**Background**

Rural power utilities need a circuit breaker for 12 kV three-phase overhead lines. It is an outdoor vacuum circuit breaker that sits on a pole's cross-arm. It switches load and clears faults, often far from any staff. Linesmen work it from the ground with a hook stick when the control supply is dead. We plan 1,500 a year. It is a mid-priced product: cost counts, but after reliability.

**Goals**

- Carry 630 A at 50 Hz, break 20 kA, carry 20 kA for 4 s, and close onto 50 kA peak.
- Part the contacts within 50 ms of a trip command.
- Be ready for the next closing within 10 s.
- Still open, close and open once more after the supply is lost.
- Trip on an overcurrent between phases without any supply.
- Last 10,000 operations.
- Show from the ground whether it is open or closed, and whether it is ready to close.

**Constraints**

- Insulation: 42 kV for a minute and 75 kV impulse to earth; at least 120 mm clearance in air and 372 mm creepage.
- Mounting: four M10 bolts on 922 x 160 mm.
- Envelope: at most 800 mm high and 500 mm deep, over controls and terminals.
- Mass: at most 100 kg, lifted by slings.
- Line jumpers end in bars 30 mm wide with two 11 mm holes, 15 mm from the end and 30 mm apart. Each may pull down with 300 N.
- Earth connection: M12.
- Control supply: 24 V DC through one plug.
- Hook-stick controls: rings at least 50 mm inside, no working pull above 100 N, and no damage at 200 N.
- Rain, dust and sun all year; IP54 for any enclosure.

The designer's answer:

## What the line and the linesman ask

Three load cases size the machine. A fault of 20 kA tries to force the contacts apart, so I hold each pair shut with 2,000 N, 6,000 N in all. A jumper pulls each terminal with 300 N. A linesman may hang 200 N on a ring. A dead supply must stop neither a trip nor a closing, so energy for both is stored in the breaker.

## Four choices that fix the layout

| Choice | Taken | Rejected, and why |
|---|---|---|
| Poles | Upright on a box | Lying behind it: a pole is 519 mm from roof to terminal tip, and with a box 204 deep that makes 723 mm against 500 |
| Stored energy | Springs, charged by motor or hand lever | Magnetic actuator: it closes from a charged capacitor, which a hook stick can't refill |
| Link to the poles | Sliding bar and three toggles | Bell cranks: for the same 28.7 mm of bar travel they need 6,000 x 12 / 28.7 = 2.5 kN at the end |
| Round the interrupter | Silicone cast in the gap | Air: a slot of about 3 mm beside the ceramic would discharge |

The box is 892 long, which leaves 15 mm from its end walls to the mounting bolts. Poles at 340 mm centres use that length and leave about 245 mm between the nearest bare live parts, the flanges under the collar screws.

## Nine millimetres of gap, three of wipe

Each rod's foot rises 12 mm: 9 close the gap and 3 compress the contact spring. That spring (wire 7, outside 36, four active coils, about 250 N/mm) gives 1,250 N at touch and 2,000 N closed.

The toggle links are 60 long and stop 8 mm short of straight. The bar then holds 6,000 x 8 / 59.5 = 0.8 kN, plus up to 0.68 kN from two opening springs. Opening releases 15 J from the contact springs and 15 J from the opening springs; an oil buffer rated at 35 J takes what is left at the end.

## Closing with 53 joules

One tension spring on a 22 mm crank goes from 710 to 1,740 N over 43.5 mm, which stores 53 J. Closing must put 30 J into the other springs, and the rest covers friction and speed. A cam moves the output lever briskly at first and gently as the contacts meet. Two flywheels steady the stroke.

The motor turns the cam's wheel at 26 rpm x 20/66, or 47° a second. The hand lever drives the same wheel through its own one-way clutch: a whole turn at 18° a stroke is 20 strokes, of which about 10 stretch the spring. The spring's peak of 29 N m becomes 8.8 N m at the lever. With the mesh's loss and the lever's return spring, that is up to about 80 N on the ring.

## Letting go quickly

The closed lever rests on a hooked latch with about 2.1 kN. The jaw slopes by 8°, so the load itself throws the latch out once a half shaft lets its tail pass. A ring, a trip coil or either of two overcurrent coils turns that shaft. Its fingers are aluminium, as it must reset while the cam dwells.

Current transformers on the outer phases power the overcurrent relay and coils. Any fault between two phases involves an outer one.

## The current path

Two foil links of 144 mm² each let the moving stem travel. At 20 kA they carry 69 A/mm², which warms them by up to 150 K in 4 s. The outlet is a copper rod Ø20, screwed in against a collar. A jumper loads it with 300 N x 190 mm = 57 N m, or 73 MPa. The neck behind the collar is only Ø13.7, so the joint is tightened to 50 N m, which keeps the collar shut up to 85 N m when new. How much of that grip warm copper loses by creep must be worked out before release.

## Keeping rain out

The box is folded 3 mm stainless sheet and has no door. One gasketed cover closes it from below, inside a skirt. A shell with both walls at full height can't be folded on an ordinary press brake, as the first wall would swing into the ram. The rear wall is therefore in two parts, with the weld under a stiffening pan.

## Materials and processes at 1,500 a year

| Pieces | Material | Process, and what it asks |
|---|---|---|
| Box sheets | Stainless steel 304 | Laser and brake: no dies to pay for; hand edges broken |
| Pole housings, transformer bodies | Cast epoxy | Pressure gelation round brass inserts or the wound core; the housings' bores taper, as their cores are drawn one way |
| Contacts | Copper-chromium | Pressed and sintered, in two hands so that their slots lie over each other |
| Interrupter envelope | Al2O3 ceramic | Fired, ground and metallised; thin cap lips yield as the braze cools |
| Terminals, stem clamps | Copper ETP | Forged with 3° draft; contact faces machined and tinned |
| Side plates, output lever's cheeks | Steel S355 | Laser; holes for bearings and pins finished afterwards |
| Drive bar, toggle guides | 42CrMo4 | Cut from plate, the guides' flanges folded; slots nitrided for the rollers |
| Cam, latches, closing shaft | 16MnCr5 | Machined, case-hardened and ground |
| Coil bobbins | PBT-GF30 | Injection moulded over their tabs |

Motor, buffer, switches, relays, terminal strip, socket, foil links, clutches and bearings are bought.

## Order of assembly

1. Weld and polish the box; fit bushes, signs and socket.
2. Braze the interrupters, build each pole, and pour its silicone with the pole on its head.
3. Bolt on poles and toggle guides, then transformers and lower terminals.
4. Build the spring unit between its two plates, lift it in from below, and hook on the closing spring slack.
5. Fit switch, strip, relays, drive bar and opening springs; set gap and wipe.
6. Fit controls, overcurrent coils and wiring, test, and close the cover.

## Check against the brief

| Target | Verdict |
|---|---|
| 630 A; 20 kA broken and carried for 4 s | To be tested |
| Closing onto 50 kA | Missed so far: not yet worked out, and closing stalls at a bush friction of 0.2 |
| Contacts part in 50 ms | To be tested |
| Ready in 10 s | Met by calculation: 7.6 s for a whole turn of the wheel |
| Open-close-open without supply | To be tested; the motor recharges after each closing, so the springs hold all three strokes, and the rings release both latches |
| Overcurrent trip without supply | Provided; coil forces to be tested |
| 10,000 operations | To be tested |
| Position and readiness shown | Provided: two pointers on the front; reading them from the ground to be tested |
| 42 and 75 kV | To be tested |
| Clearance 120 mm | Met: 124 along the drive rod inside the pole, about 210 to earth outside it, 245 between phases |
| Creepage 372 mm | Met in the weather: about 430 on the lower housing. Missed inside the dry pole, where the drive rod has about 205 and the housing's smooth bore about 235 |
| Bolts on 922 x 160 | Met: slots 11 x 17 |
| 800 high, 500 deep | Met: 720 and 450 |
| 100 kg, lifted by slings | Met: about 90. Four lugs with 16 mm holes take the slings; their strength and the balance are to be tested |
| Jumper bars | Holes match; the pads are 35 and 40 wide, so the bar doesn't fill them |
| Jumper pull 300 N | To be tested: 73 MPa in the hard-drawn outlet rod, about 40 MPa in the lower terminal's neck, and 34 MPa at the root of the upper pad, which is 8 thick; at 6 it would be 34 x (8/6)² = 60 MPa, near the yield of soft copper |
| M12 earth; 24 V through one plug | Met: a boss tapped M12, and one 14-pin socket |
| Rings, 100 N, 200 N | Rings are 50 inside, right on the limit, so their tolerance may only go upward; charging takes up to about 80 N; strength and the other pulls to be tested |
| IP54; rain, dust and sun all year | To be tested; the pole housings and transformer bodies also need an outdoor grade of epoxy, such as cycloaliphatic, which the model doesn't name yet |
| Mid-priced | Not shown: parts and labour are still to be costed |

Three weak spots stay open. The closing spring's hooks have an estimated fatigue margin of only 1.1 at 10,000 operations; a spring of thicker wire, or with screwed-in end pieces, has to be designed before release. Closing should go through at a bush friction of 0.16 but stalls at 0.2, so the bushes must stay clean: contacts stuck half closed on a fault would arc and could burst the pole. An earth fault on the middle phase alone isn't seen by the two transformers, so a fallen line could stay live.

The model that follows has neither a new closing spring nor these three changes yet, and all four hold up its release:

1. Run the toggles and guide rollers on needle bearings, which ask for wider links, and work out closing onto 50 kA.
2. Put a transformer on the middle pole too, with an earth-fault relay on the sum of all three; about 10 kg are left for them.
3. Give the drive rod deeper, closer sheds, and bond a ribbed silicone sleeve into the lower housing's bore, where cast ribs would lock the core in, for 372 mm along each. Work out whether the pole must grow for them; 800 - 720 = 80 mm of height are left.

design.py (build123d, millimetres) builds the pieces and their assembly, and ends with product, the parts list, where each made piece names the folder of its shop programs. Its other words: bodies: what moves as one, the first standing still; joins: how the copies of a body hold; joints: a tree, each at 0 in the pose drawn; stops: copies that meet at the end of a range; loops: pins that close a linkage; couples: gears, screws, belts and cables; followers: pushed along until they touch; springs: their two ends; cables: drawn only; order: each copy with the way it comes from, and how far; show: about six seconds of the product at work; stands: false if it is held, hung or bolted down; mounted: what a wall, door or bench holds; yearly: how many are made in a year; spec: the ratings, loads, sizes and flows of such a product; drives: what moves each axis; tools: tool points with their payload; harnesses: wires and cables with their ends, holds and runs, cut to length; fills: oil, gas, sand, potting or vacuum in a vessel, not drawn. Part 1 of 6:

FILE: design.py
"""Outdoor pole-mounted vacuum circuit breaker, 12 kV 630 A 20 kA, with a motor-charged spring mechanism."""
import math
from typing import NamedTuple

from build123d import *


UP = (Align.CENTER, Align.CENTER, Align.MIN)
DOWN = (Align.CENTER, Align.CENTER, Align.MAX)
CUT = Mode.SUBTRACT


def polar(radius, degrees):
    return Vector(radius * math.cos(math.radians(degrees)), radius * math.sin(math.radians(degrees)))


def heading(v):
    return math.degrees(math.atan2(v.Y, v.X))


def swung(v, degrees):
    return Vector(v).rotate(Axis.Z, degrees)


PLAY = 0.05  # comes off a shaft that runs
TIGHT = 0.04  # goes on a shaft that is pressed
RACE_FIT = 0.01  # h6: comes off a shaft that is the race of needles or rollers
BEARING_FIT = 0.012  # N7
RING_FIT = 0.01  # k6: goes on a shaft that takes a ball bearing
BACKSTOP_FIT, SPIGOT_PLAY = 0.02, 0.02  # N6, which carries the backstop's torque; h6, comes off a spigot that centres a bearing
SLIDING_FIT, END_FLOAT = 0.02, 0.6  # G7 seat of a floating bearing, and the room behind it; the machined stack on its shaft strays by 0.3
DOWEL_FIT = 0.015  # a hole for a pressed dowel is reamed so much under size
FLOAT = 0.2  # between faces that turn on each other
RELIEF_R, RELIEF_DEEP, RELIEF_W = 0.6, 0.2, 2  # run-out for the grinding wheel, DIN 509 E
DRAFT, STOCK, SLIT = 3, 1, 1.5  # copper forgings: draft, stock on the faces that carry current, saw cut of a clamp
CORES = {5: 4.2, 6: 5, 10: 8.5, 12: 10.8, 16: 14.5}  # tap drills; M12 and M16 are fine
CROSS_PIN_D, FORK_PIN_D, PAWL_PIN_D, PAWL_EYE_D, STOP_PIN_D = 3, 5, 8, 8.1, 10
LEAN = math.tan(math.radians(DRAFT))
SEAL_LEAD, SEAL_LEAD_R = math.tan(math.radians(20)), 1  # slope of an O-ring's lead-in, and the radius at its crest: ISO 3601-2

# ---- Box
SHEET = 3
BOX_L, BOX_W, ROOF = 892, 204, 201
SKIRT_W, SKIRT_Z, JOGGLE = 216, 28, (48, 71)
WALL, CEILING = BOX_W / 2, ROOF - SHEET
EDGE_BREAK = 0.4  # on the long sheets' cut edges that a hand meets
REAR_SEAM = 110  # butt weld under the rear pan, as the brake can't fold both walls at full height
FOOT_L, FOOT_W = 952, 210
MOUNT_X, MOUNT_Y, MOUNT_SLOT = 922, 160, (17, 11)  # M10 bolts of the pole's cross-arm
RIM_Z, RIM_T, RIM_W = 40, 5, 16  # frame for the bottom cover
GASKET_T, COVER_GAP, COVER_SPACER_D, COVER_T, COVER_THREAD = 3, 2, 8, SHEET, 5  # spacers let the foam be squeezed by a third
COVER_Z = RIM_Z - COVER_GAP - COVER_T
VENT, VENT_THREAD = Vector(170, -55), 12  # lets the box breathe and drain
COVER_HOLES = [(85 * k, y) for k in range(-5, 6) for y in (-97, 97)] + [(x, y) for x in (-435, 435) for y in (-32, 32)]
PAN_Z, PAN_H, PAN_DEEP, PAN_LIP, THIN = 147, 106, 11, 1.1, 1.5  # stiffening pan on the rear wall
LUG_X, LUG_W, LUG_EYE, LUG_FOOT = 170, 32, 28, 25
KNUCKLE_D, KNUCKLE_BORE, KNUCKLE_Y, KNUCKLE_L, HANDLE_Z = 14, 8.4, 56, 27, 180
HANDLE_D, HANDLE_W, HANDLE_REACH, HANDLE_BEND, HANDLE_OUT = 8, 94, 36, 9, 34
HANDLE_X = BOX_L / 2 + KNUCKLE_D / 2
SOCKET_Z, SOCKET_D, SOCKET_THREAD = 71, 46, 30
EARTH, EARTH_BOSS_D, EARTH_BOSS_L, EARTH_THREAD = Vector(432, 85), 20, 17, 12

# ---- Front controls. A place on the front is (x, z), and an angle is anticlockwise as seen from there.
ROCKER, ROCKER_Y, ROCKER_REACH, ROCKER_SWING = Vector(-298, 154), -159, 124, 13
HAND, HAND_Y, HAND_REACH, HAND_REST, HAND_SWING = Vector(-123, 125), -146, 150, 30, 60
CHARGE_FLAG, CHARGE_FLAG_Y, CHARGE_FLAG_REST = Vector(-161, 147), -113, 239
STATE_FLAG, STATE_FLAG_Y, STATE_FLAG_REST = Vector(147, 99), -121, 125
STRAP_W, STRAP_T, RING_D, RING_WIRE = 30, 3, 58, 4
SQUARE_WASHER = (9, 26, 2)  # hole, side, thickness
POINTER_L, POINTER_R, POINTER_T = 68, 15, 2
SIGN_T, LABEL_L, LABEL_RIVETS, ROCKER_LABEL, HAND_LABEL = 1, 47, 38, 71, 97
STATE_SIGN, STATE_SIGN_SIZE = Vector(149, 165), (124, 65)
RATING_SIGN, RATING_SIGN_SIZE = Vector(300, 158), (125, 78)
CHARGE_SIGN, CHARGE_SIGN_SIZE = Vector(-161, 88.5), (110, 26)
CARRIER_DEEP, PAD_T, SIGN_EDGE, SIGN_PIN_D = 9, 4, 6, 2.5
BOSS_OUT, BOSS_IN, BOSS_D = -111, -87, 18  # bearing bosses in the front wall
SPINDLE_D, BUSH_D, FLATS, SQUARE, FORK_T, ARM_T = 12, 14, 8, 12, 3, 4
SPINDLE_COLLAR_D, STUD_THREAD, STUD_L, STUD_RELIEF, POINTER_THREAD = 16, 8, 10, 1.6, (5, 9, 4.2, 12)  # thread, tapped, core, drilled
INSIDE = BOSS_IN + FLOAT  # front face of the arms behind the wall
JOURNAL_L = INSIDE - BOSS_OUT + FLOAT

# ---- Poles, outside
POLE_X = (-340, 0, 340)
BASE_D, BASE_TOP, LOWER_D, UPPER_D, POLE_TOP = 148, 247, 88, 114, 662
COLLAR_D, COLLAR_Z, COLLAR_TOP, SHOULDER_TOP = 140, 423, 478, 488
SHED_PITCH = 22.5
LOWER_SHED_Z, LOWER_SHEDS = 277.5, (136, 128, 136, 128, 136)
UPPER_SHED_Z, UPPER_SHEDS = 508, (146, 140, 146, 140, 146, 140, 146)
GUSSET_W, GUSSET_Z = 12, 394
CAP_W, CAP_L, CAP_Y, CAP_H, KNOB_D, KNOB_H, CAP_WALL = 44, 50, 4, 37, 29, 48, 1.5
CAP_SHUT_OFF, CAP_SHUT_OFF_Z = 4, 20  # the front wall leans inside from below the pad's window, where the mould's halves shut on each other
TERMINAL_Z, TERMINAL_H = 676, 16
TOP_PAD_W, TOP_PAD_T, TOP_PAD_L, TOP_PAD_SLOPE, TOP_PAD_ROOT, TOP_PAD_LAND = 35, 8, 69, 28, (-16, 4.7), 6  # 34 MPa at its root under the jumper's 300 N
LOW_PAD_W, LOW_PAD_T, LOW_PAD_TOP, LOW_PAD_L, LOW_NECK, LOW_EYE_D, LOW_LUG = 40, 8, 21, 90, 26, 32, -28
LOW_RIB, LOW_ROOT_R = (22, 34, 2.5), 3  # width, end, depth: with it the neck has 250 mm2, and 42 MPa under the jumper's 300 N
PAD_HOLE, PAD_END, PAD_PITCH = 11, 15, 30  # takes a bar end 30; both pads are wider than that bar
OUTLET_Z, OUTLET_D, SLEEVE_D, OUTLET_CLAMP_Y, OUTLET_CLAMP_L = 448, 20, 24, 180, 20
CT_D, CT_FRONT, CT_BACK, COLUMN_Y = 140, 98, 174, 128
CT_RIM_W, CT_SEAM = 15, 1.5
COLUMN_D, COLUMN_END, COLUMN_SHED_D, COLUMN_SHED_Z, COLUMN_PITCH, COLUMN_SHEDS = 24, 212, 78, 244, 20, 6
TUBE_D, TUBE_WALL = 16, 1.5

# ---- Poles, inside
TUBE_Z, TUBE_TOP, LEAD_WAY = 178, 384, 12
ELBOW_Z, ELBOW_D, ELBOW_THREAD, ELBOW_NECK, ELBOW_SEAL_T = 170, 30, 20, 17, 1.5
ELBOW_Y, ELBOW_BORE_L, ELBOW_SIDE_D, ELBOW_LAND, ELBOW_RELIEF = WALL + ELBOW_SEAL_T, 48.5, 11.5, 2.5, (17.7, 2.5)
CORE_R, CORE_W, WINDING_T, WINDING_GAP = (36, 54), 36, 5, 3
CT_NOSE, CT_WINDOW = COLLAR_D / 2 + 0.5, 27  # the window passes the sleeve 1.3 off centre, as the elbow needs it
AMPS, CT_AMPS = 630, 5
POLE_BOLTS, POLE_HOLE = [(x, y) for y in (-33, 33) for x in (-40, 40)], 11  # a key reaches them between the spring unit's plates
COLLAR_SCREWS = [polar(56, 45 + 90 * k) for k in range(4)]
FOOT_INSERT, COLLAR_INSERT = (16, 28, 10, 20, 23.5), (10, 19, 6, 14, 16)  # outside, length, thread, tapped, drilled
COLLAR_SLEEVE_D, COLLAR_SLEEVE_BORE, COLLAR_FLANGE_D, COLLAR_FLANGE_T = 9, 6.4, 14, 1.5
SEAT_D, SEAT_BORE, SEAT_Z, SEAT_TOP, SEAT_FLOOR, SEAT_FLAT, SEAT_POCKET = 130, 20, 436, 460, 446, 63, (74, 68, 6)
POUR_HOLES = [(-44, 0), (44, 0)]  # for the cushion's filling tube and its air
OUTLET_THREAD, OUTLET_NECK, OUTLET_TAPPED, FINE, SLEEVE_BORE = 16, 19, 21, 1.5, 19.5
OUTLET_COLLAR_D, OUTLET_COLLAR_T, OUTLET_HOLE = 23.6, 2, 24.2  # the stretched sleeve is 24.4 across
OUTLET_FLATS, OUTLET_FLATS_Y, OUTLET_FLATS_L, OUTLET_CUTTER = 17, 168, 10, 10
SLEEVE_Y = SEAT_FLAT + OUTLET_COLLAR_T
COLLAR_SEAL_Z, COLLAR_SCREW_Z = 432.7, 428
BORE_TOP, BORE_R, CUSHION_Z = 650, (48, 46.5), 515
CROWN_BUSH_D, CROWN_FLANGE_D, CROWN_FLANGE_T = 38, 45, 3
STEM_SEAL, STEM_SEAL_RECESS = (20, 2), (23.2, 3.5, 1.5)  # O-ring: bore, cord; its recess: diameter, depth, length of the lead-in
BOTTLE_D, BOTTLE_Z, BOTTLE_TOP, BOTTLE_WALL = 88, 510, 648, 6
END_CAP_D, END_CAP_H, END_CAP_HOLE, END_CAP_BEND = 84, 12, 30, 3
SEAL_LIP_T, SEAL_LIP_H = 0.7, 5
SEAL_LIP = [(END_CAP_D / 2, END_CAP_H - SEAL_LIP_H - 1), *[(END_CAP_D / 2 - THIN + SEAL_LIP_T, z) for z in (END_CAP_H - SEAL_LIP_H, END_CAP_H)]]
SHIELD_T, SHIELD_BEND, SHIELD_TOP, RIB_W = 1, 4, 620, 6
VAPOUR_SHIELD, BELLOWS_SHIELD, END_SHIELD = (54, 68, 64), (20, 52, 18), (43, 66, 16)  # hole, outside, length
RIB_BORE, BEAD_OUT, BEAD_H = 69, 2.5, 4  # the shield grows 0.55 more than the rib in the furnace
RIB_Z = SHIELD_TOP - VAPOUR_SHIELD[2] / 2 - BOTTLE_Z - END_CAP_H  # from the foot of the ceramic
GUIDE_FLANGE_D, GUIDE_WALL, GUIDE_L, GUIDE_STUDS = 60, 2.5, 25, [polar(24, 90 + 120 * k) for k in range(3)]
GAP, WIPE = 9, 3
CONTACT_D, CONTACT_T, CONTACT_DISH, FIXED_FACE = 50, 8, (18, 1), 596
SLOTS, SLOT_R, SLOT_W, SLOT_END = 4, 15.5, 3, -1.5
MOVING_FACE = FIXED_FACE - GAP
STEM_D, STEM_HEAD_D, STEM_Z, STEM_SHOULDER, STEM_TOP, STEM_TIP_D = 20, 30, 473, 563, 705, 18
STEM_FLAT, STEM_FLAT_L, STEM_THREAD, STEM_TAPPED, SPIGOT_D, SPIGOT_L = 9, 68, 10, 20, 12, 3
SPANNER, SPANNER_L, HEXAGON = 16, 8, (0, 60, 120)  # flats that hold the fixed stem and the spring sleeve against their nuts
BELLOWS_D, BELLOWS_Z, BELLOWS_TOP = (31, 42), BOTTLE_Z + THIN, STEM_SHOULDER - SHIELD_T
CLAMP_Z, CLAMP_H, LINK_W, LINK_T = 475, 14, 24, 6  # 20 kA for 4 s warm the two links by 150 K at most
LINK_X, LINK_Y, LINK_BOW, LINK_BEND = 22, -24, 32, 14  # they lie on both sides of the rod; the inner foil has 93 free for a stroke of 9, or 12 when worn
LINK_ENDS = [Vector(side * LINK_X, LINK_Y) for side in (1, -1)]
LINK_PLATE, LINK_EDGE, LINK_THREAD, LINK_HOLE, LINK_WASHER_T = (LINK_W, 16, 6), 2, 6, 6.6, 1.5
LINK_L = 2 * (LINK_BOW - LINK_BEND - LINK_Y) + LINK_PLATE[1] + math.pi * (LINK_BEND - LINK_T / 2) + CLAMP_Z - SEAT_FLOOR - 2 * LINK_BEND  # of the middle foil
LINK_RECESS, CLAMP_RECESS = (14.5, 5), (14.5, 3)
PINCH_Y, PINCH_SHOULDER, LOW_PINCH = 19.5, 11, (9, -20)
SMALL_PINCH, LARGE_PINCH = (6, 8.5, 14.5, 6.6), (8, 11, 16, 9)  # thread, its seat from the slit, spot face, clearance; 6 kN on the small one's conical washers are 50 MPa
ROD_Z, ROD_TOP, ROD_GRIP = 300, 424, 26
WIPE_SPRING_Z, WIPE_PIN_Z, WIPE_PIN_D, SLEEVE_Z, SLEEVE_FOOT_D, SLEEVE_BODY_D = 238, 219, 6, 160, 18, 26
SHANK_D, SHANK_BORE_L, SPRING_SEAT_D = 16, 35, 38
EYE_THREAD, EYE_PITCH, EYE_THREAD_L, EYE_TAPPED, EYE_HEAD, EYE_FLAT_L, EYE_L = 12, 1.25, 38, 28, (18, -11, 12), 24, 68

# ---- Springs: wire, outside, active coils, free length, fitted length, with the eyes
CONTACT_SPRING = (7, 36, 4, 61, 56)  # 1250 N as the contacts touch, 2000 N closed
CLOSING_SPRING = (6, 38, 17, 160, 190)  # 710 N, 1740 N charged: 53 J, of which closing takes 33 to 40; each washer less under the draw bolt's head adds 1.7 J
OPENING_SPRING = (3.5, 30, 16, 108, 146)  # 195 N, 340 N closed
LEVER_SPRING = (1.2, 11, 22, 48, 61)
RESET_SPRING = (0.8, 7, 10, 23, 31)
LATCH_SPRING = (1.2, 9, 16, 36, 53)  # 47 N, 28 N latched: a pair throws the trip latch in while the cam dwells
TRIP_SPRING = (0.9, 7, 16, 26, 38.5)  # 23 N: one sets the half shaft in 5 ms, the other drops the closing latch with twice its friction
FLAG_SPRING = (1, 7, 62, 74, 111)  # 28 N, 16 N charged: 0.2 N m at least, three times the drag of the spindle's seal
POST_D, POST_NECK, POST_TIP, POST_WAY_D = 4, 2.4, 2, 10  # grooved pins that the small springs hook on
CLOSING_NECK, OPENING_NECK = 16, 8
CLOSING_EYE = 29  # the end coils are coned down, as a hook of the full size would be bent beyond what the wire bears
ANCHOR_D, ANCHOR_FLATS, ANCHOR_FLATS_L = 16, 10, 20
DRAW_THREAD, DRAW_THREAD_L, DRAW_L, DRAW_HOLE = 8, 42, 60, 8.4  # the nut is still full when the spring is let down by its 30
DRAW_HEAD, DRAW_HEAD_T, DRAW_FLATS_L, DRAW_EYE, DRAW_MOUTH = (20, -11, 8.8), 7, 20, 10, 13  # diameter, foot, shoulder; the eye is countersunk for the hook
DRAW_SAG, DRAW_NUT_T, DRAW_WASHER, DRAW_SHIMS = 0.25, 6.8, (DRAW_HOLE, 16, 1.6), 2  # of the hook in the eye; the nut draws the head tight on 0 to 4 washers
DRAW_REACH = DRAW_HEAD[2] + DRAW_SHIMS * DRAW_WASHER[2] + ANCHOR_FLATS / 2  # from the eye to the anchor
EYE_BOLT_THREAD, EYE_BOLT_L, EYE_BOLT_D, EYE_BOLT_W = 6, 80, 14, 7  # DIN 444: sets an opening spring, and lets it right down
EYE_BOLT_HOLE, EYE_BOLT_SEATS, EYE_BOLT_SAG, EYE_BOLT_REACH = 6.4, 8, 0.55, 23  # in the anchor, across its flats; of the hook in the eye; from the eye to the anchor


def span(spring, neck=POST_NECK):
    """Between the centres of the two pins that a tension spring hooks on."""
    return spring[4] - 2 * spring[0] - neck


# ---- Drive bar and toggles
PIN_D, PIN_BUSH_D, BAR_Z, BAR_T, BAR_H = 10, 12, 66, 8, 22
TOGGLE_L, TOGGLE_T, TOGGLE_SHUT = 60, 4, 8
TOGGLE_RISE = math.sqrt(TOGGLE_L**2 - TOGGLE_SHUT**2) - GAP - WIPE
TOGGLE_OPEN = math.sqrt(TOGGLE_L**2 - TOGGLE_RISE**2)
TRAVEL = TOGGLE_OPEN - TOGGLE_SHUT
KNEE, EYE = Vector(TOGGLE_OPEN, BAR_Z), Vector(0, BAR_Z + TOGGLE_RISE)
CHEEK_Y, CHEEK_T, CHEEK_BEND, GUIDE_D, GUIDE_Y, GUIDE_RIM = 10, 4, 8, 16, 15.7, (20, 1.2)
TRACK_PLAY = 0.25  # of a roller in its nitrided slot
GUIDE_BUSH_L, CHEEK_WINDOW, WINDOW_Z = 7, (40, 29, 5), SLEEVE_Z + 2.5  # the eye's nut stays in the window over gap, wipe and 3 of wear
FORK_R, HOOK_TAPER, HOOK_TIP = 20.5, 2, 8
BAR_HOOK, OPENING_Y, OPENING_SLOPE = STATE_FLAG + Vector(TRAVEL / 2, -FORK_R), 36, 11
OPENING_EYE = BAR_HOOK + polar(span(OPENING_SPRING, OPENING_NECK) + (OPENING_NECK + EYE_BOLT_THREAD) / 2 - EYE_BOLT_SAG, OPENING_SLOPE)
OPENING_ANCHOR = OPENING_EYE + polar(EYE_BOLT_REACH, OPENING_SLOPE)
BUFFER, BUFFER_STROKE, BUFFER_FRONT, BUFFER_L = Vector(241, 92), 13, 250, 78  # of the 30 J that an opening frees, 21 at most reach it
BUFFER_THREAD, BLOCK_W, BLOCK_HOLE = 16, 18, 6.6
CIRCLIP_GROOVE, CIRCLIP_T = 9.6, 1  # DIN 471 10 x 1
BLOCK_BOLT = OPENING_ANCHOR + Vector(0, 18)
AUX_X, AUX_FORK_Z, AUX_BODY_Z, AUX_STUDS = 95, 80, 110, 76
AUX_PIN, AUX_PIN_DEEP = Vector(AUX_X + TRAVEL / 2, BAR_Z + BAR_H / 2), 8

# ---- Spring unit
PLATE_IN, PLATE_T, PLATE_X, PLATE_Z = 42, 5, (-435, -58), 74
PLATE_OUT = PLATE_IN + PLATE_T
TONGUE_Z = 54  # where a plate reaches down to carry an overcurrent release
PIN_PORT_D, SPANNER_BAY = 26, (80, 146, 8)  # in the rear plate, for setting the first pole: its toggle pin comes out, and spanners go in; width, floor, radius
EAR_W, EAR_Y, EAR_BEND = 36, 75, 7.5
EAR_X = (PLATE_X[0] + EAR_W / 2, PLATE_X[1] - EAR_W / 2)
MODULE, WHEEL_TEETH, PINION_TEETH, BACKLASH = 1.5, 66, 20, 0.08
CENTRES = MODULE * (WHEEL_TEETH + PINION_TEETH) / 2
HAND_SIDE, MOTOR_SIDE = -17, 19
CAM = HAND - polar(CENTRES, HAND_SIDE)
MOTOR = CAM + polar(CENTRES, MOTOR_SIDE)
MOTOR_HOLES = [polar(22, 45 + 90 * k) for k in range(4)]
SHAFT_D, CAM_T, KEY_W, KEY_SIDE = 20, 12, 6, 345
RATCHET_Y, PAWL_T, WHEEL_Y, WHEEL_T, PINION_Y, PINION_T, HUB_Y, HUB_T = -50, 6, -56.5, 12, -48.2, 26, -69, 8
BEARING_Y, BEARING_W, BEARING_D, HOUSING_D, HOUSING_BORE = 32, 14, 47, 52, 41  # 6204 C3 at the rear; in front a CSK20 P, the backstop, keeps the cam from swinging back under the lever
BEARING_RACE_D, HOUSING_FLANGE_D, HOUSING_THREAD, HOUSING_HOLE, HOUSING_RECESS = 28.5, 70, 4, 4.5, (8, 4.5)
HOUSING_SCREWS = [polar(30, 45 + 90 * k) for k in range(4)]
PILLAR_D, PILLAR_END_D, PILLAR_THREAD = 16, 12, (6, 13, 5, 16)  # thread, tapped, core, drilled
WHEEL_BORE, CLUTCH_D, FLAG_BORE, CRANK_PIN_D, LEVER_BORE, LEVER_HUB_D, KEYWAY_TOP, WELD_CHAMFER = 23, 18, 12, 14, 18, 24, 12.8, 2
MOTOR_SPIGOT_D, COIL_THREAD, COIL_HOLE, LIFTER_D, REST_PIN_D, BUMPER_PIN_D = 32, 4, 4.5, 6, 4, 6
CRANK_R, CRANK_REST, CRANK_Y, CRANK_T, CLOSING_Y = 22, 191, 48.5, 8, 77
HOOK_ROLLER_D, HOOK_ROLLER_W, HOOK_GROOVE = 22, 12, 7
CRANK_PIN = CAM + polar(CRANK_R, CRANK_REST)
CLOSING_HOOK = CRANK_PIN + polar(span(CLOSING_SPRING, CLOSING_NECK) + (CLOSING_NECK + DRAW_EYE) / 2 - DRAW_SAG, CRANK_REST)
CLOSING_ANCHOR = CLOSING_HOOK + polar(DRAW_REACH, CRANK_REST)
PLATE_BUSH, ANCHOR_BUSH = (SPINDLE_D, BUSH_D, 7, 20), (ANCHOR_D, 18, 12, 24)  # bore, outside, length, flange
ANCHOR_SHOULDER = PLATE_IN - 1 - FLOAT
ANCHOR_CLIP = ANCHOR_SHOULDER + PLATE_BUSH[2] + 2 * FLOAT
CHARGED, RISE, DWELL_END = 192, (194, 314), 340  # turn of the cam shaft: latched 12 past dead centre, closing, letting go
LEVER_PACE = [(RISE[0], 0), (202, 1.6), (236, 1), (286, 1), (RISE[1], 0)]  # turn, and the lever's pace against the cam's: brisk while the cam is slow, then gentle, so that the contacts close at 0.7 m/s
CAM_STEP = 2  # degrees between the points of the rise
CAM_HOOK = 15  # the flank behind the cam's tip falls back, out of the way of the opening lever
FLYWHEEL_D, FLYWHEEL_T, KEYED_HUB_D, RACE_SEAT_D = 71, 14, 29, 26  # two flywheels steady the stroke to 30 ms
CAM_KEY, BACKSTOP_KEY, RATCHET_KEY = (0, 56, 6, 3.5), (-38, 10, 4, 2.5), (-51, 10, 6, 3.5)  # DIN 6885: middle, length, height, depth in the shaft
PIVOT, ROLLER_D, LEVER_Y, LEVER_T = Vector(-233, 123), 20, 7, 4
ROLLER_ARM, BAR_ARM = 38, 57
LEVER_NEEDLES, STOP_NEEDLES, LATCH_NEEDLES = (PIN_D, 13, 13.8, 24), (8, 10, 9.8, 28), (16, 20, 7.8, 28)  # full sets, DIN 5402: inner and outer race, length, count; they bear 18, 10 and 16 kN
SHAFT_NEEDLES, SHAFT_BEARING_D, SHAFT_BEARING_W = (SPINDLE_D, 16, 12, 14), 19, 16  # NK12/16, 11 kN: the closing shaft turns freely under the loaded trip latch
CLOSED = 2 * math.degrees(math.asin(TRAVEL / 2 / BAR_ARM))  # swing of the output lever
OVERSWING = 1.2  # lets the trip latch fall in
CAM_ROLLER, BAR_ROLLER, LATCH_ROLLER = polar(ROLLER_ARM, -3), polar(BAR_ARM, 270 + CLOSED / 2), polar(ROLLER_ARM, 170 + CLOSED)
BAR_SLOT, BAR_SLOT_SIZE = Vector((PIVOT + BAR_ROLLER).X, BAR_Z + 1), (ROLLER_D + TRACK_PLAY, ROLLER_D + 4, 6)
PILLARS = [PIVOT, Vector(-417, 172), Vector(-76, 176), Vector(-76, 90)]
CLOSE_SHAFT, TRIP_SHAFT = Vector(-264, 170), Vector(-283, 92)
STOP_ROLLER, STOP_ROLLER_D, STOP_ROLLER_W, STOP_ROLLER_SEAT = polar(23, 130 - CHARGED), 16, 10.6, STOP_NEEDLES[0] - 2 * DOWEL_FIT
PROP = CAM + swung(STOP_ROLLER, CHARGED) - CLOSE_SHAFT
PROP_LIFT, PROP_PIN_WAY, LATCH_SWING, LATCH_T = 12, 115, 12.5, 8
LATCH_BORE, LATCH_SHOULDER = LATCH_NEEDLES[0], PLATE_IN + (PLATE_T - SHAFT_BEARING_W) / 2 - FLOAT  # the lever lands on the trip latch with 7 kN
BARRED_PIN, CARRIER_PIN, INTERLOCK_PIN_D = polar(23, 237.5), polar(24, 300), 6  # on the closing latch and on the output lever
INTERLOCK_POST, INTERLOCK_Y, INTERLOCK_T, INTERLOCK_GAP, SPACER_D = polar(18, 250), -16, 5, 0.7, 22
JAW_SLOPE = 8  # 1100 to 2200 N on the jaw throw the trip latch out with 6 to 12 N m against 1.8; 135 N at most reach the half shaft, and 18 N on a finger turn it
HORN_L, HORN_W, THROAT = 32, 8, 13.2
LATCH_BUMPER, TRIP_BUMPER = (16, 12), (12, 8)  # outside, length: the first yields while the half shaft sets, the second takes the shaft's blow
LATCH_STOP = CLOSE_SHAFT + swung((HORN_L, (HORN_W + LATCH_BUMPER[0]) / 2 + FLOAT), LATCH_SWING)
TRIP_BEARING_D, TRIP_RACE_D = 21, 15  # ball bearings 6801, as wide as the plates are thick
TRIP_RESET, TRIP_OVER, FLAT_TILT = 17, 7, 7  # while the breaker is open, the half shaft rests on the tail of the latch
TRIP_FINGER, CLOSE_FINGER, ROCKER_FINGER, FINGER_T, FINGER_W, FINGER_TAIL = 84, 265, 228, 8, 8, 14
FINGER_L, FINGER_OFF, PADDLE_WAY, PADDLE_Y, PADDLE_PIN = 26, 10.5, 265, 56.5, (5, 24)
PADDLE_TIP = Vector(FINGER_L, (FINGER_W - PADDLE_PIN[0]) / 2)
TRIP_COIL, CLOSE_COIL, OVERCURRENT_COIL = TRIP_SHAFT + Vector(-44.3, 24), CLOSE_SHAFT + Vector(-46.5, -23), TRIP_SHAFT + Vector(66, -FINGER_L)
FINGER_Y = (-80, -PLATE_OUT - FINGER_OFF, -67)  # rear faces: for the rocker, the shunt releases and the front overcurrent release
REST_PIN = CLOSE_SHAFT + swung((17, -(FINGER_W + REST_PIN_D) / 2), CLOSE_FINGER)
TRIP_STOP = TRIP_SHAFT + swung((14, (FINGER_W + TRIP_BUMPER[0]) / 2), PADDLE_WAY + TRIP_RESET)
RATCHET_R, NOTCH_R, NOTCH_ROOT, NOTCH_HOOK, PAWL_R, PAWL_SIDE = 19, 17, 1.6, 3, 28, 117
PAWL_L = math.sqrt(PAWL_R**2 - NOTCH_R**2)
PAWL, PAWL_WAY = CAM + polar(PAWL_R, PAWL_SIDE), PAWL_SIDE + 180 - math.degrees(math.asin(NOTCH_R / PAWL_R))
NOTCH = Pos(PAWL - CAM) * Rot(0, 0, PAWL_WAY) * Pos(PAWL_L + 0.2, RATCHET_R - NOTCH_R)  # root of the ratchet's tooth
PAWL_TAIL, PAWL_POST, LIFTER = polar(20, 152), polar(12, 152), CAM + polar(44, 281)
HOLD_L, HOLD_WAY, HOLD_POST, HOLD_Y = 24, 27, Vector(0, 12), -55
HOLD = CAM + polar(49.5, 238) - polar(HOLD_L, HOLD_WAY)
LATCH_POST, TRIP_FIXTURE, FIXTURE_D = polar(32, -40), Vector(-14, -15), 6  # holes that hold the latches for milling
FLAG_TURN, FLAG_SPARE = 2 * (270 - CHARGE_FLAG_REST), 10  # of the charge pointer; the spare swing lets the unit hang 1.5 off the wall's boss
FOLLOWER, FOLLOWER_L, FLAG_POST, FLAG_STOP = polar(12, heading(CAM - CHARGE_FLAG) - 75), 14, polar(16, 80), polar(19, 225)  # from the pointer's spindle
SNAIL_R, SNAIL_FLOOR, SNAIL_NOSE, SNAIL_TOP = (CHARGE_FLAG + FOLLOWER - CAM).length - FORK_PIN_D / 2, 8.5, 12, 45
SNAIL_STEP = heading(CHARGE_FLAG + FOLLOWER - CAM) - CHARGED + 15  # the follower drops 2 to 10 past dead centre, where the spring carries the cam on to its latch
SNAIL_FIXTURE, HUB_PIN_WAY, HUB_PIN_L = polar(14, 280), 350, 28
SWITCH_SIDE, SWITCH_T, SWITCH_BUTTON, LOBE_R = 255, 10.3, 6.3, 35
SWITCH_FREE, SWITCH_PRESS, LOBE_LAG = 10.75, 2, 5  # it is set to click 0.6 before the cam latches, well past dead centre
SWITCH_THREAD, SWITCH_SETTING_D, SWITCH_PLATE_T = 3, 5, 4
SWITCH = CAM + swung((LOBE_R + SWITCH_FREE - SWITCH_PRESS, -SWITCH_BUTTON), SWITCH_SIDE)
SWITCH_HOLES = [Vector(-11.1, 5.15), Vector(11.1, -5.15)]
STOP_R, HAND_STOP, SECTOR_POST, SECTOR_Y, SECTOR_T = 20, 310, polar(31, 340), 48.2, 5
RACE_D, COUPLING_Z = SPINDLE_D - RACE_FIT, PINION_T - PINION_Y + FLOAT
COUPLING_D, COUPLING_BORE, COUPLING_L, COUPLING_DEEP, COUPLING_T, COUPLING_FLOAT = 30, 18, 11.6, 8, 5, 1.5
ROCKER_STOP_R, ROCKER_POSTS = 30, [Vector(-20, 5), Vector(-20, -5)]


class Pull(NamedTuple):
    """A small tension spring: the body that it pulls, its post there, the way to the fixed post, and its plane."""
    spring: tuple
    body: str
    post: Vector
    way: float
    y: float

    anchor = property(lambda pull: pull.post + polar(span(pull.spring), pull.way))


LATCH_PULLS = [Pull(LATCH_SPRING, "trip latch", CLOSE_SHAFT + LATCH_POST, 56, y) for y in (-23, 23)]
TRIP_PULL = Pull(TRIP_SPRING, "trip shaft", TRIP_SHAFT - polar(FINGER_TAIL, TRIP_FINGER), 19, -51)
PROP_PULL = Pull(TRIP_SPRING, "closing latch", CLOSE_SHAFT - polar(FINGER_TAIL, CLOSE_FINGER), 0, TRIP_PULL.y)
HOLD_PULL = Pull(RESET_SPRING, "holding pawl", HOLD + swung(HOLD_POST, HOLD_WAY), 195, TRIP_PULL.y)
PAWL_PULL = Pull(RESET_SPRING, "drive pawl", PAWL + swung(PAWL_POST, PAWL_WAY), PAWL_SIDE + 80, -73)
ROCKER_PULLS = [Pull(RESET_SPRING, "rocker", ROCKER + post, way, -91) for post, way in zip(ROCKER_POSTS, (115, -115))]
LEVER_PULL = Pull(LEVER_SPRING, "charging lever", HAND + SECTOR_POST, 60, 62.2)
INTERLOCK_PULL = Pull(LEVER_SPRING, "interlock", PIVOT + INTERLOCK_POST, 145, -31)
FLAG_PULL = Pull(FLAG_SPRING, "charge pointer", CHARGE_FLAG + FLAG_POST, 197, ROCKER_PULLS[0].y)
RESET_PULLS = [HOLD_PULL, PAWL_PULL, *ROCKER_PULLS]


# ---- Solenoids

class Solenoid(NamedTuple):
    """The sizes of a plunger magnet. Along its axis, places count from the middle of the yoke toward the finger."""
    yoke_l: float
    yoke_w: float
    yoke_t: float
    height: float  # of the axis over the plate
    screws: list
    screw_hole: float
    bore: float
    collar_d: float
    cone: tuple  # of the poles: large end, small end, length
    mouth: float
    stroke: float
    striker_d: float
    striker_tip: float
    bobbin_d: float
    flange_t: float
    coil_d: float
    tab: tuple  # beside and above the axis
    turns: int
    wire: float

    bend = property(lambda size: size.yoke_t - 1)
    inside = property(lambda size: size.yoke_l / 2 - size.yoke_t)
    stop_end = property(lambda size: size.yoke_l / 2 + 1)
    liner_d = property(lambda size: size.bore + 1)
    yoke_bore = property(lambda size: size.liner_d + 0.1)
    plunger_tip = property(lambda size: size.mouth + size.cone[2] - size.stroke)
    spigot_d = property(lambda size: size.striker_d - 1)
    coil_l = property(lambda size: 2 * (size.inside - size.bend - size.flange_t) + 1)
    parting_step = property(lambda size: size.bobbin_d / 2 + 1.3)
    tab_roots = property(lambda size: [Vector(side * size.tab[0], size.tab[1], -size.yoke_l / 2) for side in (-1, 1)])


# Closing and trip coil, 2.2 ohms, on 100, 65 and 30% of 24 V: 38, 22 and 5 N at the start; 46, 29 and 8 N after the run-up of 2.4, where the trip finger asks 11 to 19 N
SHUNT = Solenoid(yoke_l=60, yoke_w=28, yoke_t=4, height=16.5, screws=[Vector(18.5, -19), Vector(-18.5, 19)], screw_hole=COIL_HOLE, bore=14, collar_d=18, cone=(13, 5, 9), mouth=6, stroke=12,
                 striker_d=3, striker_tip=33, bobbin_d=17.4, flange_t=1.6, coil_d=24, tab=(12, 10.5), turns=420, wire=0.53)
# Overcurrent release, on the relay's rectified output at its lowest setting, 6 A: 10 N at the start, 21 N where it strikes the finger, 35 N as the latch goes
OVERCURRENT = Solenoid(yoke_l=88, yoke_w=32, yoke_t=4, height=23, screws=[Vector(29, 0), Vector(-29, 0)], screw_hole=COIL_THREAD, bore=14, collar_d=18, cone=(13, 6, 10), mouth=12, stroke=14,
                       striker_d=4, striker_tip=53, bobbin_d=18, flange_t=2, coil_d=36, tab=(16, 15), turns=500, wire=1)
PLUNGER_PLAY, STRIKER_GRIP, STRIKER_PLAY, SETTING_L, SETTING_NUT_T = 0.25, 6, 0.3, 10, 2
STRIKER_FIT = 0.02  # s6 in the reamed plunger
BOBBIN_ROOT = 0.8  # radius between tube and flange
PLUNGER_SPRING = (0.4, 4.5, 18, 30, SHUNT.inside - SHUNT.plunger_tip)  # 1.3 N, 3.5 N pulled in
SETTING_SPRING = (0.5, 5.6, 26, 42, OVERCURRENT.inside - OVERCURRENT.plunger_tip)  # 1.6 N, 3.8 N pulled in; in service the coil carries no current

# ---- Wiring
STRIP, STRIP_STUDS, STRIP_H, STRIP_POLES, STRIP_PITCH, STRIP_ROW = Vector(200, 68), 144, 40, 21, 5.2, 12
STRIP_X = [(k - (STRIP_POLES - 1) / 2) * STRIP_PITCH for k in range(STRIP_POLES)]
RAIL_T, RAIL_WASHER = 1, (8.4, 18, 2)  # the washer clears the stud's weld flange, and lifts the nut onto its thread
TIE_X = (-340, -100)  # slots along the lower edge of both side plates
TIE_MOUNT_W, TIE_MOUNT_H = 19, 4.5
REAR_MOUNTS = [Vector(x, z) for x, z in ((0, 90), (120, 90), (-285, 184), (-76, 184), (20, 170), (110, 130), (292, 150))]
FRONT_MOUNTS, ROOF_MOUNTS, PLATE_MOUNT = [Vector(0, 90), Vector(150, 145)], [(-190, 86, 0), (215, -25, 90)], Vector(-402, 126)
SOCKET_PINS, SOCKET_BACK, CUP_L = [polar(10.5, 36 * k) for k in range(10)] + [polar(4, 90 * k) for k in range(4)], 16, 4
TAB, SWITCH_TABS = (7, 0.5, 4.8), [Vector(13.9, y, SWITCH_T / 2) for y in (-5.5, 5.5, 0)]  # the switch's: common, break, make
AUX_DECK = 14
AUX_TABS = [Vector(x, -17, -20 - AUX_DECK * k) for k in range(5) for x in (-8, 8)]
RELAY, RELAY_SIZE, RELAY_STUDS, RELAY_EAR_T, RELAY_MOUNT = Vector(305, 97), (76, 44, 36), 94, 3, Vector(243, 122)
RELAY_ENTRIES = [Vector(7.5 * (k - 3.5), RELAY_SIZE[1] / 2, 24) for k in range(8)]  # transformer A, release A, release C, transformer C
PUMP, PUMP_SIZE, PUMP_STUDS = Vector(158, -10), (44, 30, 36), 62  # anti-pumping relay, under the roof
PUMP_ENTRIES = [Vector(5.5 * (k - 3), PUMP_SIZE[1] / 2, 24) for k in range(7)]  # common twice, break, make, coil plus twice, coil minus
MOTOR_LEADS = Vector(0, 0, -117) + polar(17, 270 - MOTOR_SIDE)


# ---- Outlines and features that many pieces share

def rounded(corners):
    """A face through corners (u, v) or (u, v, radius)."""
    spots = [Vector(c[0], c[1]) for c in map(tuple, corners)]
    radii = [c[2] if isinstance(c, tuple) and len(c) > 2 else 0 for c in corners]
    bends = []
    for k, (spot, radius) in enumerate(zip(spots, radii)):
        back, on = (spots[k - 1] - spot).normalized(), (spots[(k + 1) % len(spots)] - spot).normalized()
        half = math.radians(back.get_angle(on)) / 2
        leg, crown = radius / math.tan(half), radius / math.sin(half) - radius
        bends.append([spot + back * leg, spot + (back + on).normalized() * crown, spot + on * leg] if radius else [spot])
    return joined_up(bends)


def belted(*circles):
    """The face inside a belt laid anticlockwise round circles (centre, radius)."""
    circles = [(Vector(centre), radius) for centre, radius in circles]
    normals = [heading(b - a) - math.degrees(math.acos((ra - rb) / (b - a).length)) for (a, ra), (b, rb) in zip(circles, circles[1:] + circles[:1])]
    return joined_up([[c + polar(r, normals[k - 1] + (normals[k] - normals[k - 1]) % 360 * t) for t in (0, 0.5, 1)] for k, (c, r) in enumerate(circles)])


def joined_up(bends):
    """A face from arcs (three points) and corners (one), with straight lines between them."""
    edges = []
    for bend, after in zip(bends, bends[1:] + bends[:1]):
        if len(bend) == 3:
            edges.append(Edge.make_three_point_arc(*bend))
        if (after[0] - bend[-1]).length > 1e-6:
            edges.append(Edge.make_line(bend[-1], after[0]))
    face = Face(Wire(edges))
    return face if face.normal_at().Z > 0 else -face


def teeth(count):
    """The outline of a 20 degree spur gear, with a tooth on +X."""
    pitch = MODULE * count / 2
    base, root, tip = pitch * math.cos(math.radians(20)), pitch - 1.25 * MODULE, pitch + MODULE
    involute = lambda r: math.tan(math.acos(base / r)) - math.acos(base / r)
    half = lambda r: math.degrees((math.pi * MODULE / 2 - BACKLASH) / (2 * pitch) + involute(pitch) - involute(max(r, base)))
    flank, bends = (max(base, root), pitch, tip), []
    for k in range(count):
        middle = 360 * k / count
        bends += [[polar(root, middle - half(root))], [polar(r, middle - half(r)) for r in flank], [polar(r, middle + half(r)) for r in flank[::-1]], [polar(root, middle + half(root))]]
    return joined_up(bends)


def sheds(core_d, first, pitch, diameters, slope=0.2):
    """The corners of a row of weather sheds, going up."""
    r, corners = core_d / 2, []
    for k, d in enumerate(diameters):
        z = first + k * pitch
        corners += [(r, z - 2, 1.5), (d / 2, z - 1, 0.9), (d / 2, z + 1, 0.9), (r, z + 1 + slope * (d / 2 - r), 1.5)]
    return corners


def steps(start, *lands):
    """The corners of a stepped round profile from z = start: each land is (diameter, z at its end)."""
    corners = []
    for d, end in lands:
        corners += [(d / 2, start), (d / 2, end)]
        start = end
    return corners


def relieved(d, shoulder):
    """The corners of the run-out with which a ground diameter rises from its shoulder."""
    return [(d / 2 - RELIEF_DEEP, shoulder, RELIEF_R), (d / 2 - RELIEF_DEEP, shoulder + 2 * RELIEF_R)]


def spun(corners, base=0, plane=Plane.XZ, about=Axis.Z, mode=Mode.ADD):
    """Revolves the profile (r, z); z = base comes to the piece's origin."""
    revolve(plane * Pos(0, -base) * rounded(corners), about, mode=mode)


def shaft(start, *lands, base=0, mode=Mode.ADD):
    spun([(0, start), *steps(start, *lands), (0, lands[-1][1])], base, mode=mode)


def lead_in(part, size=0.5):
    """Chamfers the outer edge at both ends of a turned piece."""
    rims = part.edges().filter_by(GeomType.CIRCLE).group_by(Axis.Z)
    chamfer([rims[0].sort_by(SortBy.RADIUS)[-1], rims[-1].sort_by(SortBy.RADIUS)[-1]], size)


def weld_end(part):
    """Chamfers a turned piece at its foot for a weld that is dressed flush, and breaks the edge at its top."""
    for end, size in ((0, WELD_CHAMFER), (-1, 0.5)):
        chamfer(part.edges().sort_by(Axis.Z)[end], size)


def break_lowest(part, size):
    """Breaks the long cut edges at the bottom of a folded sheet; with a size of 0 they stay as cut."""
    if size:
        chamfer(part.edges().filter_by(Axis.X).group_by(Axis.Z)[0], size)


def holes(d, *places):
    with Locations(*places):
        Circle(d / 2, mode=CUT)


def drilled(d, depth, *places, align=UP):
    with Locations(*places):
        Cylinder(d / 2, depth, align=align, mode=CUT)


def cross_hole(d, z, way=0, length=80):
    drilled(d, length, Pos(0, 0, z) * Rot(0, 0, way) * Rot(0, 90, 0), align=Align.CENTER)


def blind_hole(d, depth, core, drilled_to, place=Location()):
    """A blind hole along z, tapped or reamed to d; the core hole runs on and ends in the drill's point."""
    with Locations(place):
        Cylinder(d / 2, depth, align=UP, mode=CUT)
        Cylinder(core / 2, drilled_to, align=UP, mode=CUT)
        with Locations((0, 0, drilled_to)):
            Cone(core / 2, 0, core / 2 * math.tan(math.radians(20)), align=UP, mode=CUT)


def pinch_hole(place, d, seat, spot, clearance):
    """For the screw across a slit clamp; it comes from +z of the place."""
    with Locations(place):
        drilled(spot, 4, (0, 0, seat))
        drilled(clearance, seat, (0, 0))
        drilled(d, seat + 3, (0, 0), align=DOWN)


def bolt_way(place, d, seat, spot, clearance):
    """For a screw and nut right through a slit clamp, with a spot face on each side."""
    with Locations(place, place * OVER):
        drilled(spot, 5, (0, 0, seat))
        drilled(clearance, seat, (0, 0))


def forged(outline, low, parting, high, radius):
    """A slab that tapers both ways from the parting of its dies."""
    with BuildPart() as part:
        extrude(Pos(0, 0, parting) * outline, parting - low, taper=DRAFT)
        mirror(about=Plane.XY.offset(parting), mode=Mode.REPLACE)
        extrude(Pos(0, 0, parting) * outline, high - parting, taper=DRAFT)
        fillet(part.edges().group_by(Axis.Z)[0] + part.edges().group_by(Axis.Z)[-1], radius)
    return part.part


def both_sides(side):
    """The face whose right half has these corners (u, v, radius)."""
    return rounded(side + [(-u, v, r) for u, v, r in side[::-1]])


def flatted_hole(way=0):
    """The hole for a spindle's end; its two flats lie along way."""
    r, corner = SPINDLE_D / 2 + 0.05, math.degrees(math.asin((FLATS + 0.1) / (SPINDLE_D + 0.1)))
    add(joined_up([[polar(r, way + end + t * corner) for t in (-1, 0, 1)] for end in (0, 180)]), mode=CUT)


def square_hole():
    """The hole for the square that is milled on a spindle's collar."""
    r, corner = SPINDLE_COLLAR_D / 2 + 0.05, 45 - math.degrees(math.acos((SQUARE + 0.1) / (SPINDLE_COLLAR_D + 0.1)))
    add(joined_up([[polar(r, 45 + 90 * k + t * corner) for t in (-1, 0, 1)] for k in range(4)]), mode=CUT)


def flats(z0, z1, way=0, across=FLATS):
    with Locations(*[Rot(0, 0, way) * Pos(0, side * (across / 2 + 10), z0) for side in (-1, 1)]):
        Box(40, 20, z1 - z0, align=UP, mode=CUT)


def keyed_hole(mode=CUT):
    Circle(SHAFT_D / 2, mode=mode)
    with Locations(Rot(0, 0, KEY_SIDE) * Pos(KEYWAY_TOP - KEY_W / 2, 0)):
        RectangleRounded(KEY_W, KEY_W, RELIEF_R, mode=mode)


def arc_slot(centre, radius, start, sweep, width):
    """The room that a pin of that width sweeps along an arc."""
    a, b, r = centre + polar(radius, start), centre + polar(radius, start + sweep), width / 2
    add(joined_up([[centre + polar(radius + r, start + sweep * t) for t in (0, 0.5, 1)], [b + polar(r, start + sweep + t) for t in (0, 90, 180)],
                   [centre + polar(radius - r, start + sweep * t) for t in (1, 0.5, 0)], [a + polar(r, start + t) for t in (180, 270, 360)]]), mode=CUT)


def angle_section(u, v, t, radius=None):
    """Sheet bent square, inside radius t unless given: the outer corner is at the origin, and the legs end at u and v."""
    tu, tv, r = math.copysign(t, u), math.copysign(t, v), radius or t
    return rounded([(0, 0, r + t), (u, 0), (u, tv), (tu, tv, r), (tu, v), (0, v)])


def ease(sketch, radius):
    """Rounds the inside corners of an outline."""
    face = sketch.face()
    edges = face.outer_wire().edges()

    def hollow(corner):
        ways = [(edge % t) * (1 - 2 * t) for edge in edges for t in (0, 1) if (edge @ t - corner).length < 1e-4]
        middle = ways[0] + ways[1]
        return middle.length > 0.02 and not face.is_inside(corner + middle.normalized() * 0.05)

    fillet([vertex for vertex in face.outer_wire().vertices() if hollow(Vector(vertex))], radius)


def channel_section(width, deep, t):
    """Sheet bent to a U that stands on its two edges."""
    w = width / 2
    return rounded([(w, 0), (w, deep, 2 * t), (-w, deep, 2 * t), (-w, 0), (t - w, 0), (t - w, deep - t, t), (w - t, deep - t, t), (w - t, 0)])


def ring(bore, outside, length, edge=0):
    with BuildPart() as part:
        Cylinder(outside / 2, length, align=UP)
        if edge:
            lead_in(part, edge)
        drilled(bore, length, (0, 0))
    return part.part


def compression_spring(wire, outer, coils, free, fitted):
    return ring(outer - 2 * wire, outer, fitted)


def tension_spring(wire, outer, coils, free, fitted, eye=None):
    eye = eye or outer
    r = (eye - wire) / 2
    end = [(eye / 2, eye - wire)] * (eye < outer) + [(outer / 2, outer - wire)]
    skin = end + [(radius, fitted - z) for radius, z in end[::-1]]
    with BuildPart() as part:
        spun(skin + [(radius - wire, z) for radius, z in skin[::-1]])
        with Locations((0, 0, eye / 2), (0, 0, fitted - eye / 2)):
            Torus(r, wire / 2, rotation=(90, 0, 0))
        with Locations((0, 0, eye - wire / 4), (0, 0, fitted - eye + wire / 4)):
            Box(2 * r, wire / 2, wire / 2)  # the turn from the last coil to the eye
    return part.part


# ---- Box

def wall_section(top):
    """The rear wall from its inner face at top, down round the skirt, and up its outer face."""
    skirt, mitre = SKIRT_W / 2, SHEET * math.tan(math.atan2(SKIRT_W / 2 - WALL, JOGGLE[1] - JOGGLE[0]) / 2)
    return [(WALL - SHEET, top, 0), (WALL - SHEET, JOGGLE[1] - mitre, 2 * SHEET), (skirt - SHEET, JOGGLE[0] - mitre, SHEET), (skirt - SHEET, SKIRT_Z, 0),
            (skirt, SKIRT_Z, 0), (skirt, JOGGLE[0], 2 * SHEET), (WALL, JOGGLE[1], SHEET), (WALL, top, 0)]

def make_box_shell(edge=EDGE_BREAK):
    inner, front_wall = WALL - SHEET, [(-y, z, r) for y, z, r in wall_section(ROOF)[1:-1]]
    section = [(-inner, CEILING, SHEET), *front_wall, (-WALL, ROOF, 2 * SHEET), (WALL, ROOF, 2 * SHEET), (WALL, REAR_SEAM), (inner, REAR_SEAM), (inner, CEILING, SHEET)]
    with BuildPart() as part:
        extrude(Plane.YZ * rounded(section), BOX_L / 2 - SHEET, both=True)
        break_lowest(part, edge)
        with Locations(*[(x, 0, CEILING) for x in POLE_X]):
            drilled(44, SHEET, (0, 0))  # drive rod
            drilled(POLE_HOLE, SHEET, *POLE_BOLTS)
        with Locations(Plane.XZ.offset(inner)):
            drilled(BOSS_D + 0.2, SHEET, ROCKER, HAND, CHARGE_FLAG, STATE_FLAG)
        with Locations(Plane.XZ.offset(-WALL)):
            drilled(ELBOW_THREAD + 0.4, SHEET, *[(x, ELBOW_Z) for x in POLE_X[::2]])  # gland hole M20
    return part.part


def make_rear_skirt(edge=EDGE_BREAK):
    with BuildPart() as part:
        extrude(Plane.YZ * rounded(wall_section(REAR_SEAM)), BOX_L / 2 - SHEET, both=True)
        break_lowest(part, edge)
    return part.part


def make_end_plate(socket=False):
    """Its outer face is x = 0, and the foot points to +x."""
    side = [(FOOT_W / 2, 10, 0), (FOOT_W / 2, SKIRT_Z, 0), (SKIRT_W / 2, SKIRT_Z, 0), (SKIRT_W / 2, JOGGLE[0], 2 * SHEET), (WALL, JOGGLE[1], SHEET), (WALL, ROOF, 2 * SHEET)]
    with BuildPart() as part:
        with BuildSketch(Plane.YZ):
            add(both_sides(side))
            if socket:
                holes(SOCKET_THREAD + 0.4, (0, SOCKET_Z))
        extrude(amount=-SHEET)
        extrude(Plane.XZ * Pos(-SHEET, 0) * angle_section((FOOT_L - BOX_L) / 2 + SHEET, 10, SHEET), FOOT_W / 2, both=True)
        with BuildSketch():
            with Locations(*[((MOUNT_X - BOX_L) / 2, s * MOUNT_Y / 2) for s in (-1, 1)]):
                SlotOverall(*MOUNT_SLOT, rotation=90)
        extrude(amount=SHEET, mode=CUT)
    return part.part


def make_socket_end_plate():
    return make_end_plate(socket=True)


def bottom_layer(thickness, hole, inset, window):
    length, width = BOX_L - 2 * SHEET, SKIRT_W - 2 * SHEET
    with BuildPart() as part:
        with BuildSketch():
            RectangleRounded(length - 2 * inset, width - 2 * inset, 1 + 2 * inset)
            if window:
                RectangleRounded(length - 2 * RIM_W, width - 2 * RIM_W, 4, mode=CUT)
            else:
                holes(VENT_THREAD + 0.3, VENT)  # gland hole M12
            holes(hole, *COVER_HOLES)
        extrude(amount=thickness)
    return part.part


def make_bottom_frame():
    return bottom_layer(RIM_T, COVER_THREAD, 0, True)  # tapped


def make_cover_gasket():
    return bottom_layer(GASKET_T, COVER_SPACER_D, 1, True)  # closed-cell EPDM


def make_bottom_cover():
    return bottom_layer(COVER_T, 5.5, 1, False)


def make_rear_pan(edge=EDGE_BREAK):
    with BuildPart() as part:
        extrude(Plane.YZ * channel_section(PAN_H, PAN_DEEP, THIN), BOX_L / 2 - 3 * THIN, both=True)
        extrude(Plane.XZ * channel_section(BOX_L, PAN_DEEP, THIN), PAN_H / 2 - 3 * THIN, both=True)
        with Locations((0, (THIN - PAN_H) / 2)):
            Box(BOX_L - 6 * THIN, THIN, PAN_LIP, align=DOWN)  # reaches the bend of the roof
        if edge:  # broken outside, round the four open corners and along the lip; the roots of the welds stay square
            faces = part.faces()
            skin = [faces.sort_by(Axis.Z)[-1], *[faces.sort_by(axis)[end] for axis in (Axis.X, Axis.Y) for end in (0, -1)], *faces.filter_by(GeomType.CYLINDER).group_by(lambda face: face.radius)[-1]]
            lip = part.edges().filter_by(Axis.X).group_by(Axis.Z)[0].sort_by(Axis.Y)[0]
            chamfer([lip, *[cut for face in skin for cut in face.edges() if cut.length < PAN_DEEP]], edge)
        drilled(ELBOW_D + 1, PAN_DEEP, *[(x, PAN_Z - ELBOW_Z) for x in POLE_X[::2]])
    return part.part


def make_lifting_lug():
    with BuildPart() as part:
        extrude(Plane.YZ * angle_section(LUG_FOOT, LUG_EYE, SHEET), LUG_W / 2, both=True)
        with Locations(Pos(0, 0, LUG_EYE) * Rot(-90, 0, 0)):
            Cylinder(LUG_W / 2, SHEET, align=UP)
            drilled(16, SHEET, (0, 0))
    return part.part


def make_carrying_handle():
    end, w = KNUCKLE_Y + KNUCKLE_L, HANDLE_W / 2
    with BuildPart() as part:
        with BuildLine():
            FilletPolyline((0, 0, -end), (0, 0, -w), (HANDLE_REACH, 0, -w), (HANDLE_REACH, 0, w), (0, 0, w), (0, 0, end), radius=HANDLE_BEND)
        with BuildSketch(Plane.XY.offset(-end)):
            Circle(HANDLE_D / 2)
        sweep()
    return part.part


def make_handle_knuckle():
    return ring(KNUCKLE_BORE, KNUCKLE_D, KNUCKLE_L, 0.5)


def make_wall_boss():
    length = BOSS_IN - BOSS_OUT
    with BuildPart() as part:
        shaft(0, (BOSS_D, WALL + BOSS_IN), (24, length))
        lead_in(part)
        drilled(BUSH_D, length, (0, 0))  # seat of the bush
        drilled(15.2, 3, (0, 0, length), align=DOWN)  # O-ring
    return part.part


def make_earth_boss():
    return ring(EARTH_THREAD, EARTH_BOSS_D, EARTH_BOSS_L, 0.5)  # tapped M12


def make_earth_tag():
    with BuildPart() as part:
        with BuildSketch():
            add(belted(((0, 0), 9), ((0, -14), 5)))
            add(belted(((0, -10), 5.5), ((0, -25), 4)))
            holes(12.5, (0, 0))
        extrude(amount=SIGN_T)
    return part.part


def sign_holes(size):
    """A pin in each corner; a narrow sign has one at each end."""
    u, v = size[0] / 2 - SIGN_EDGE, size[1] / 2 - SIGN_EDGE + 1
    return [Vector(s * u, t * v) for s in (-1, 1) for t in ((-1, 1) if size[1] > 30 else (0,))]


def sign(size, thickness=SIGN_T, hole=SIGN_PIN_D + 0.2):
    with BuildPart() as part:
        with BuildSketch():
            RectangleRounded(*size, 1)
            holes(hole, *sign_holes(size))
        extrude(amount=thickness)
    return part.part


def carrier(size):
    with BuildPart() as part:
        extrude(Plane.XZ * channel_section(size[0], CARRIER_DEEP, THIN), size[1] / 2, both=True)
        drilled(SIGN_PIN_D, CARRIER_DEEP, *sign_holes(size))
    return part.part


def make_position_plate():
    return sign(STATE_SIGN_SIZE)


def make_rating_plate():
    return sign(RATING_SIGN_SIZE)


def make_charge_plate():
    return sign(CHARGE_SIGN_SIZE)


def make_position_carrier():
    return carrier(STATE_SIGN_SIZE)


def make_rating_carrier():
    return carrier(RATING_SIGN_SIZE)
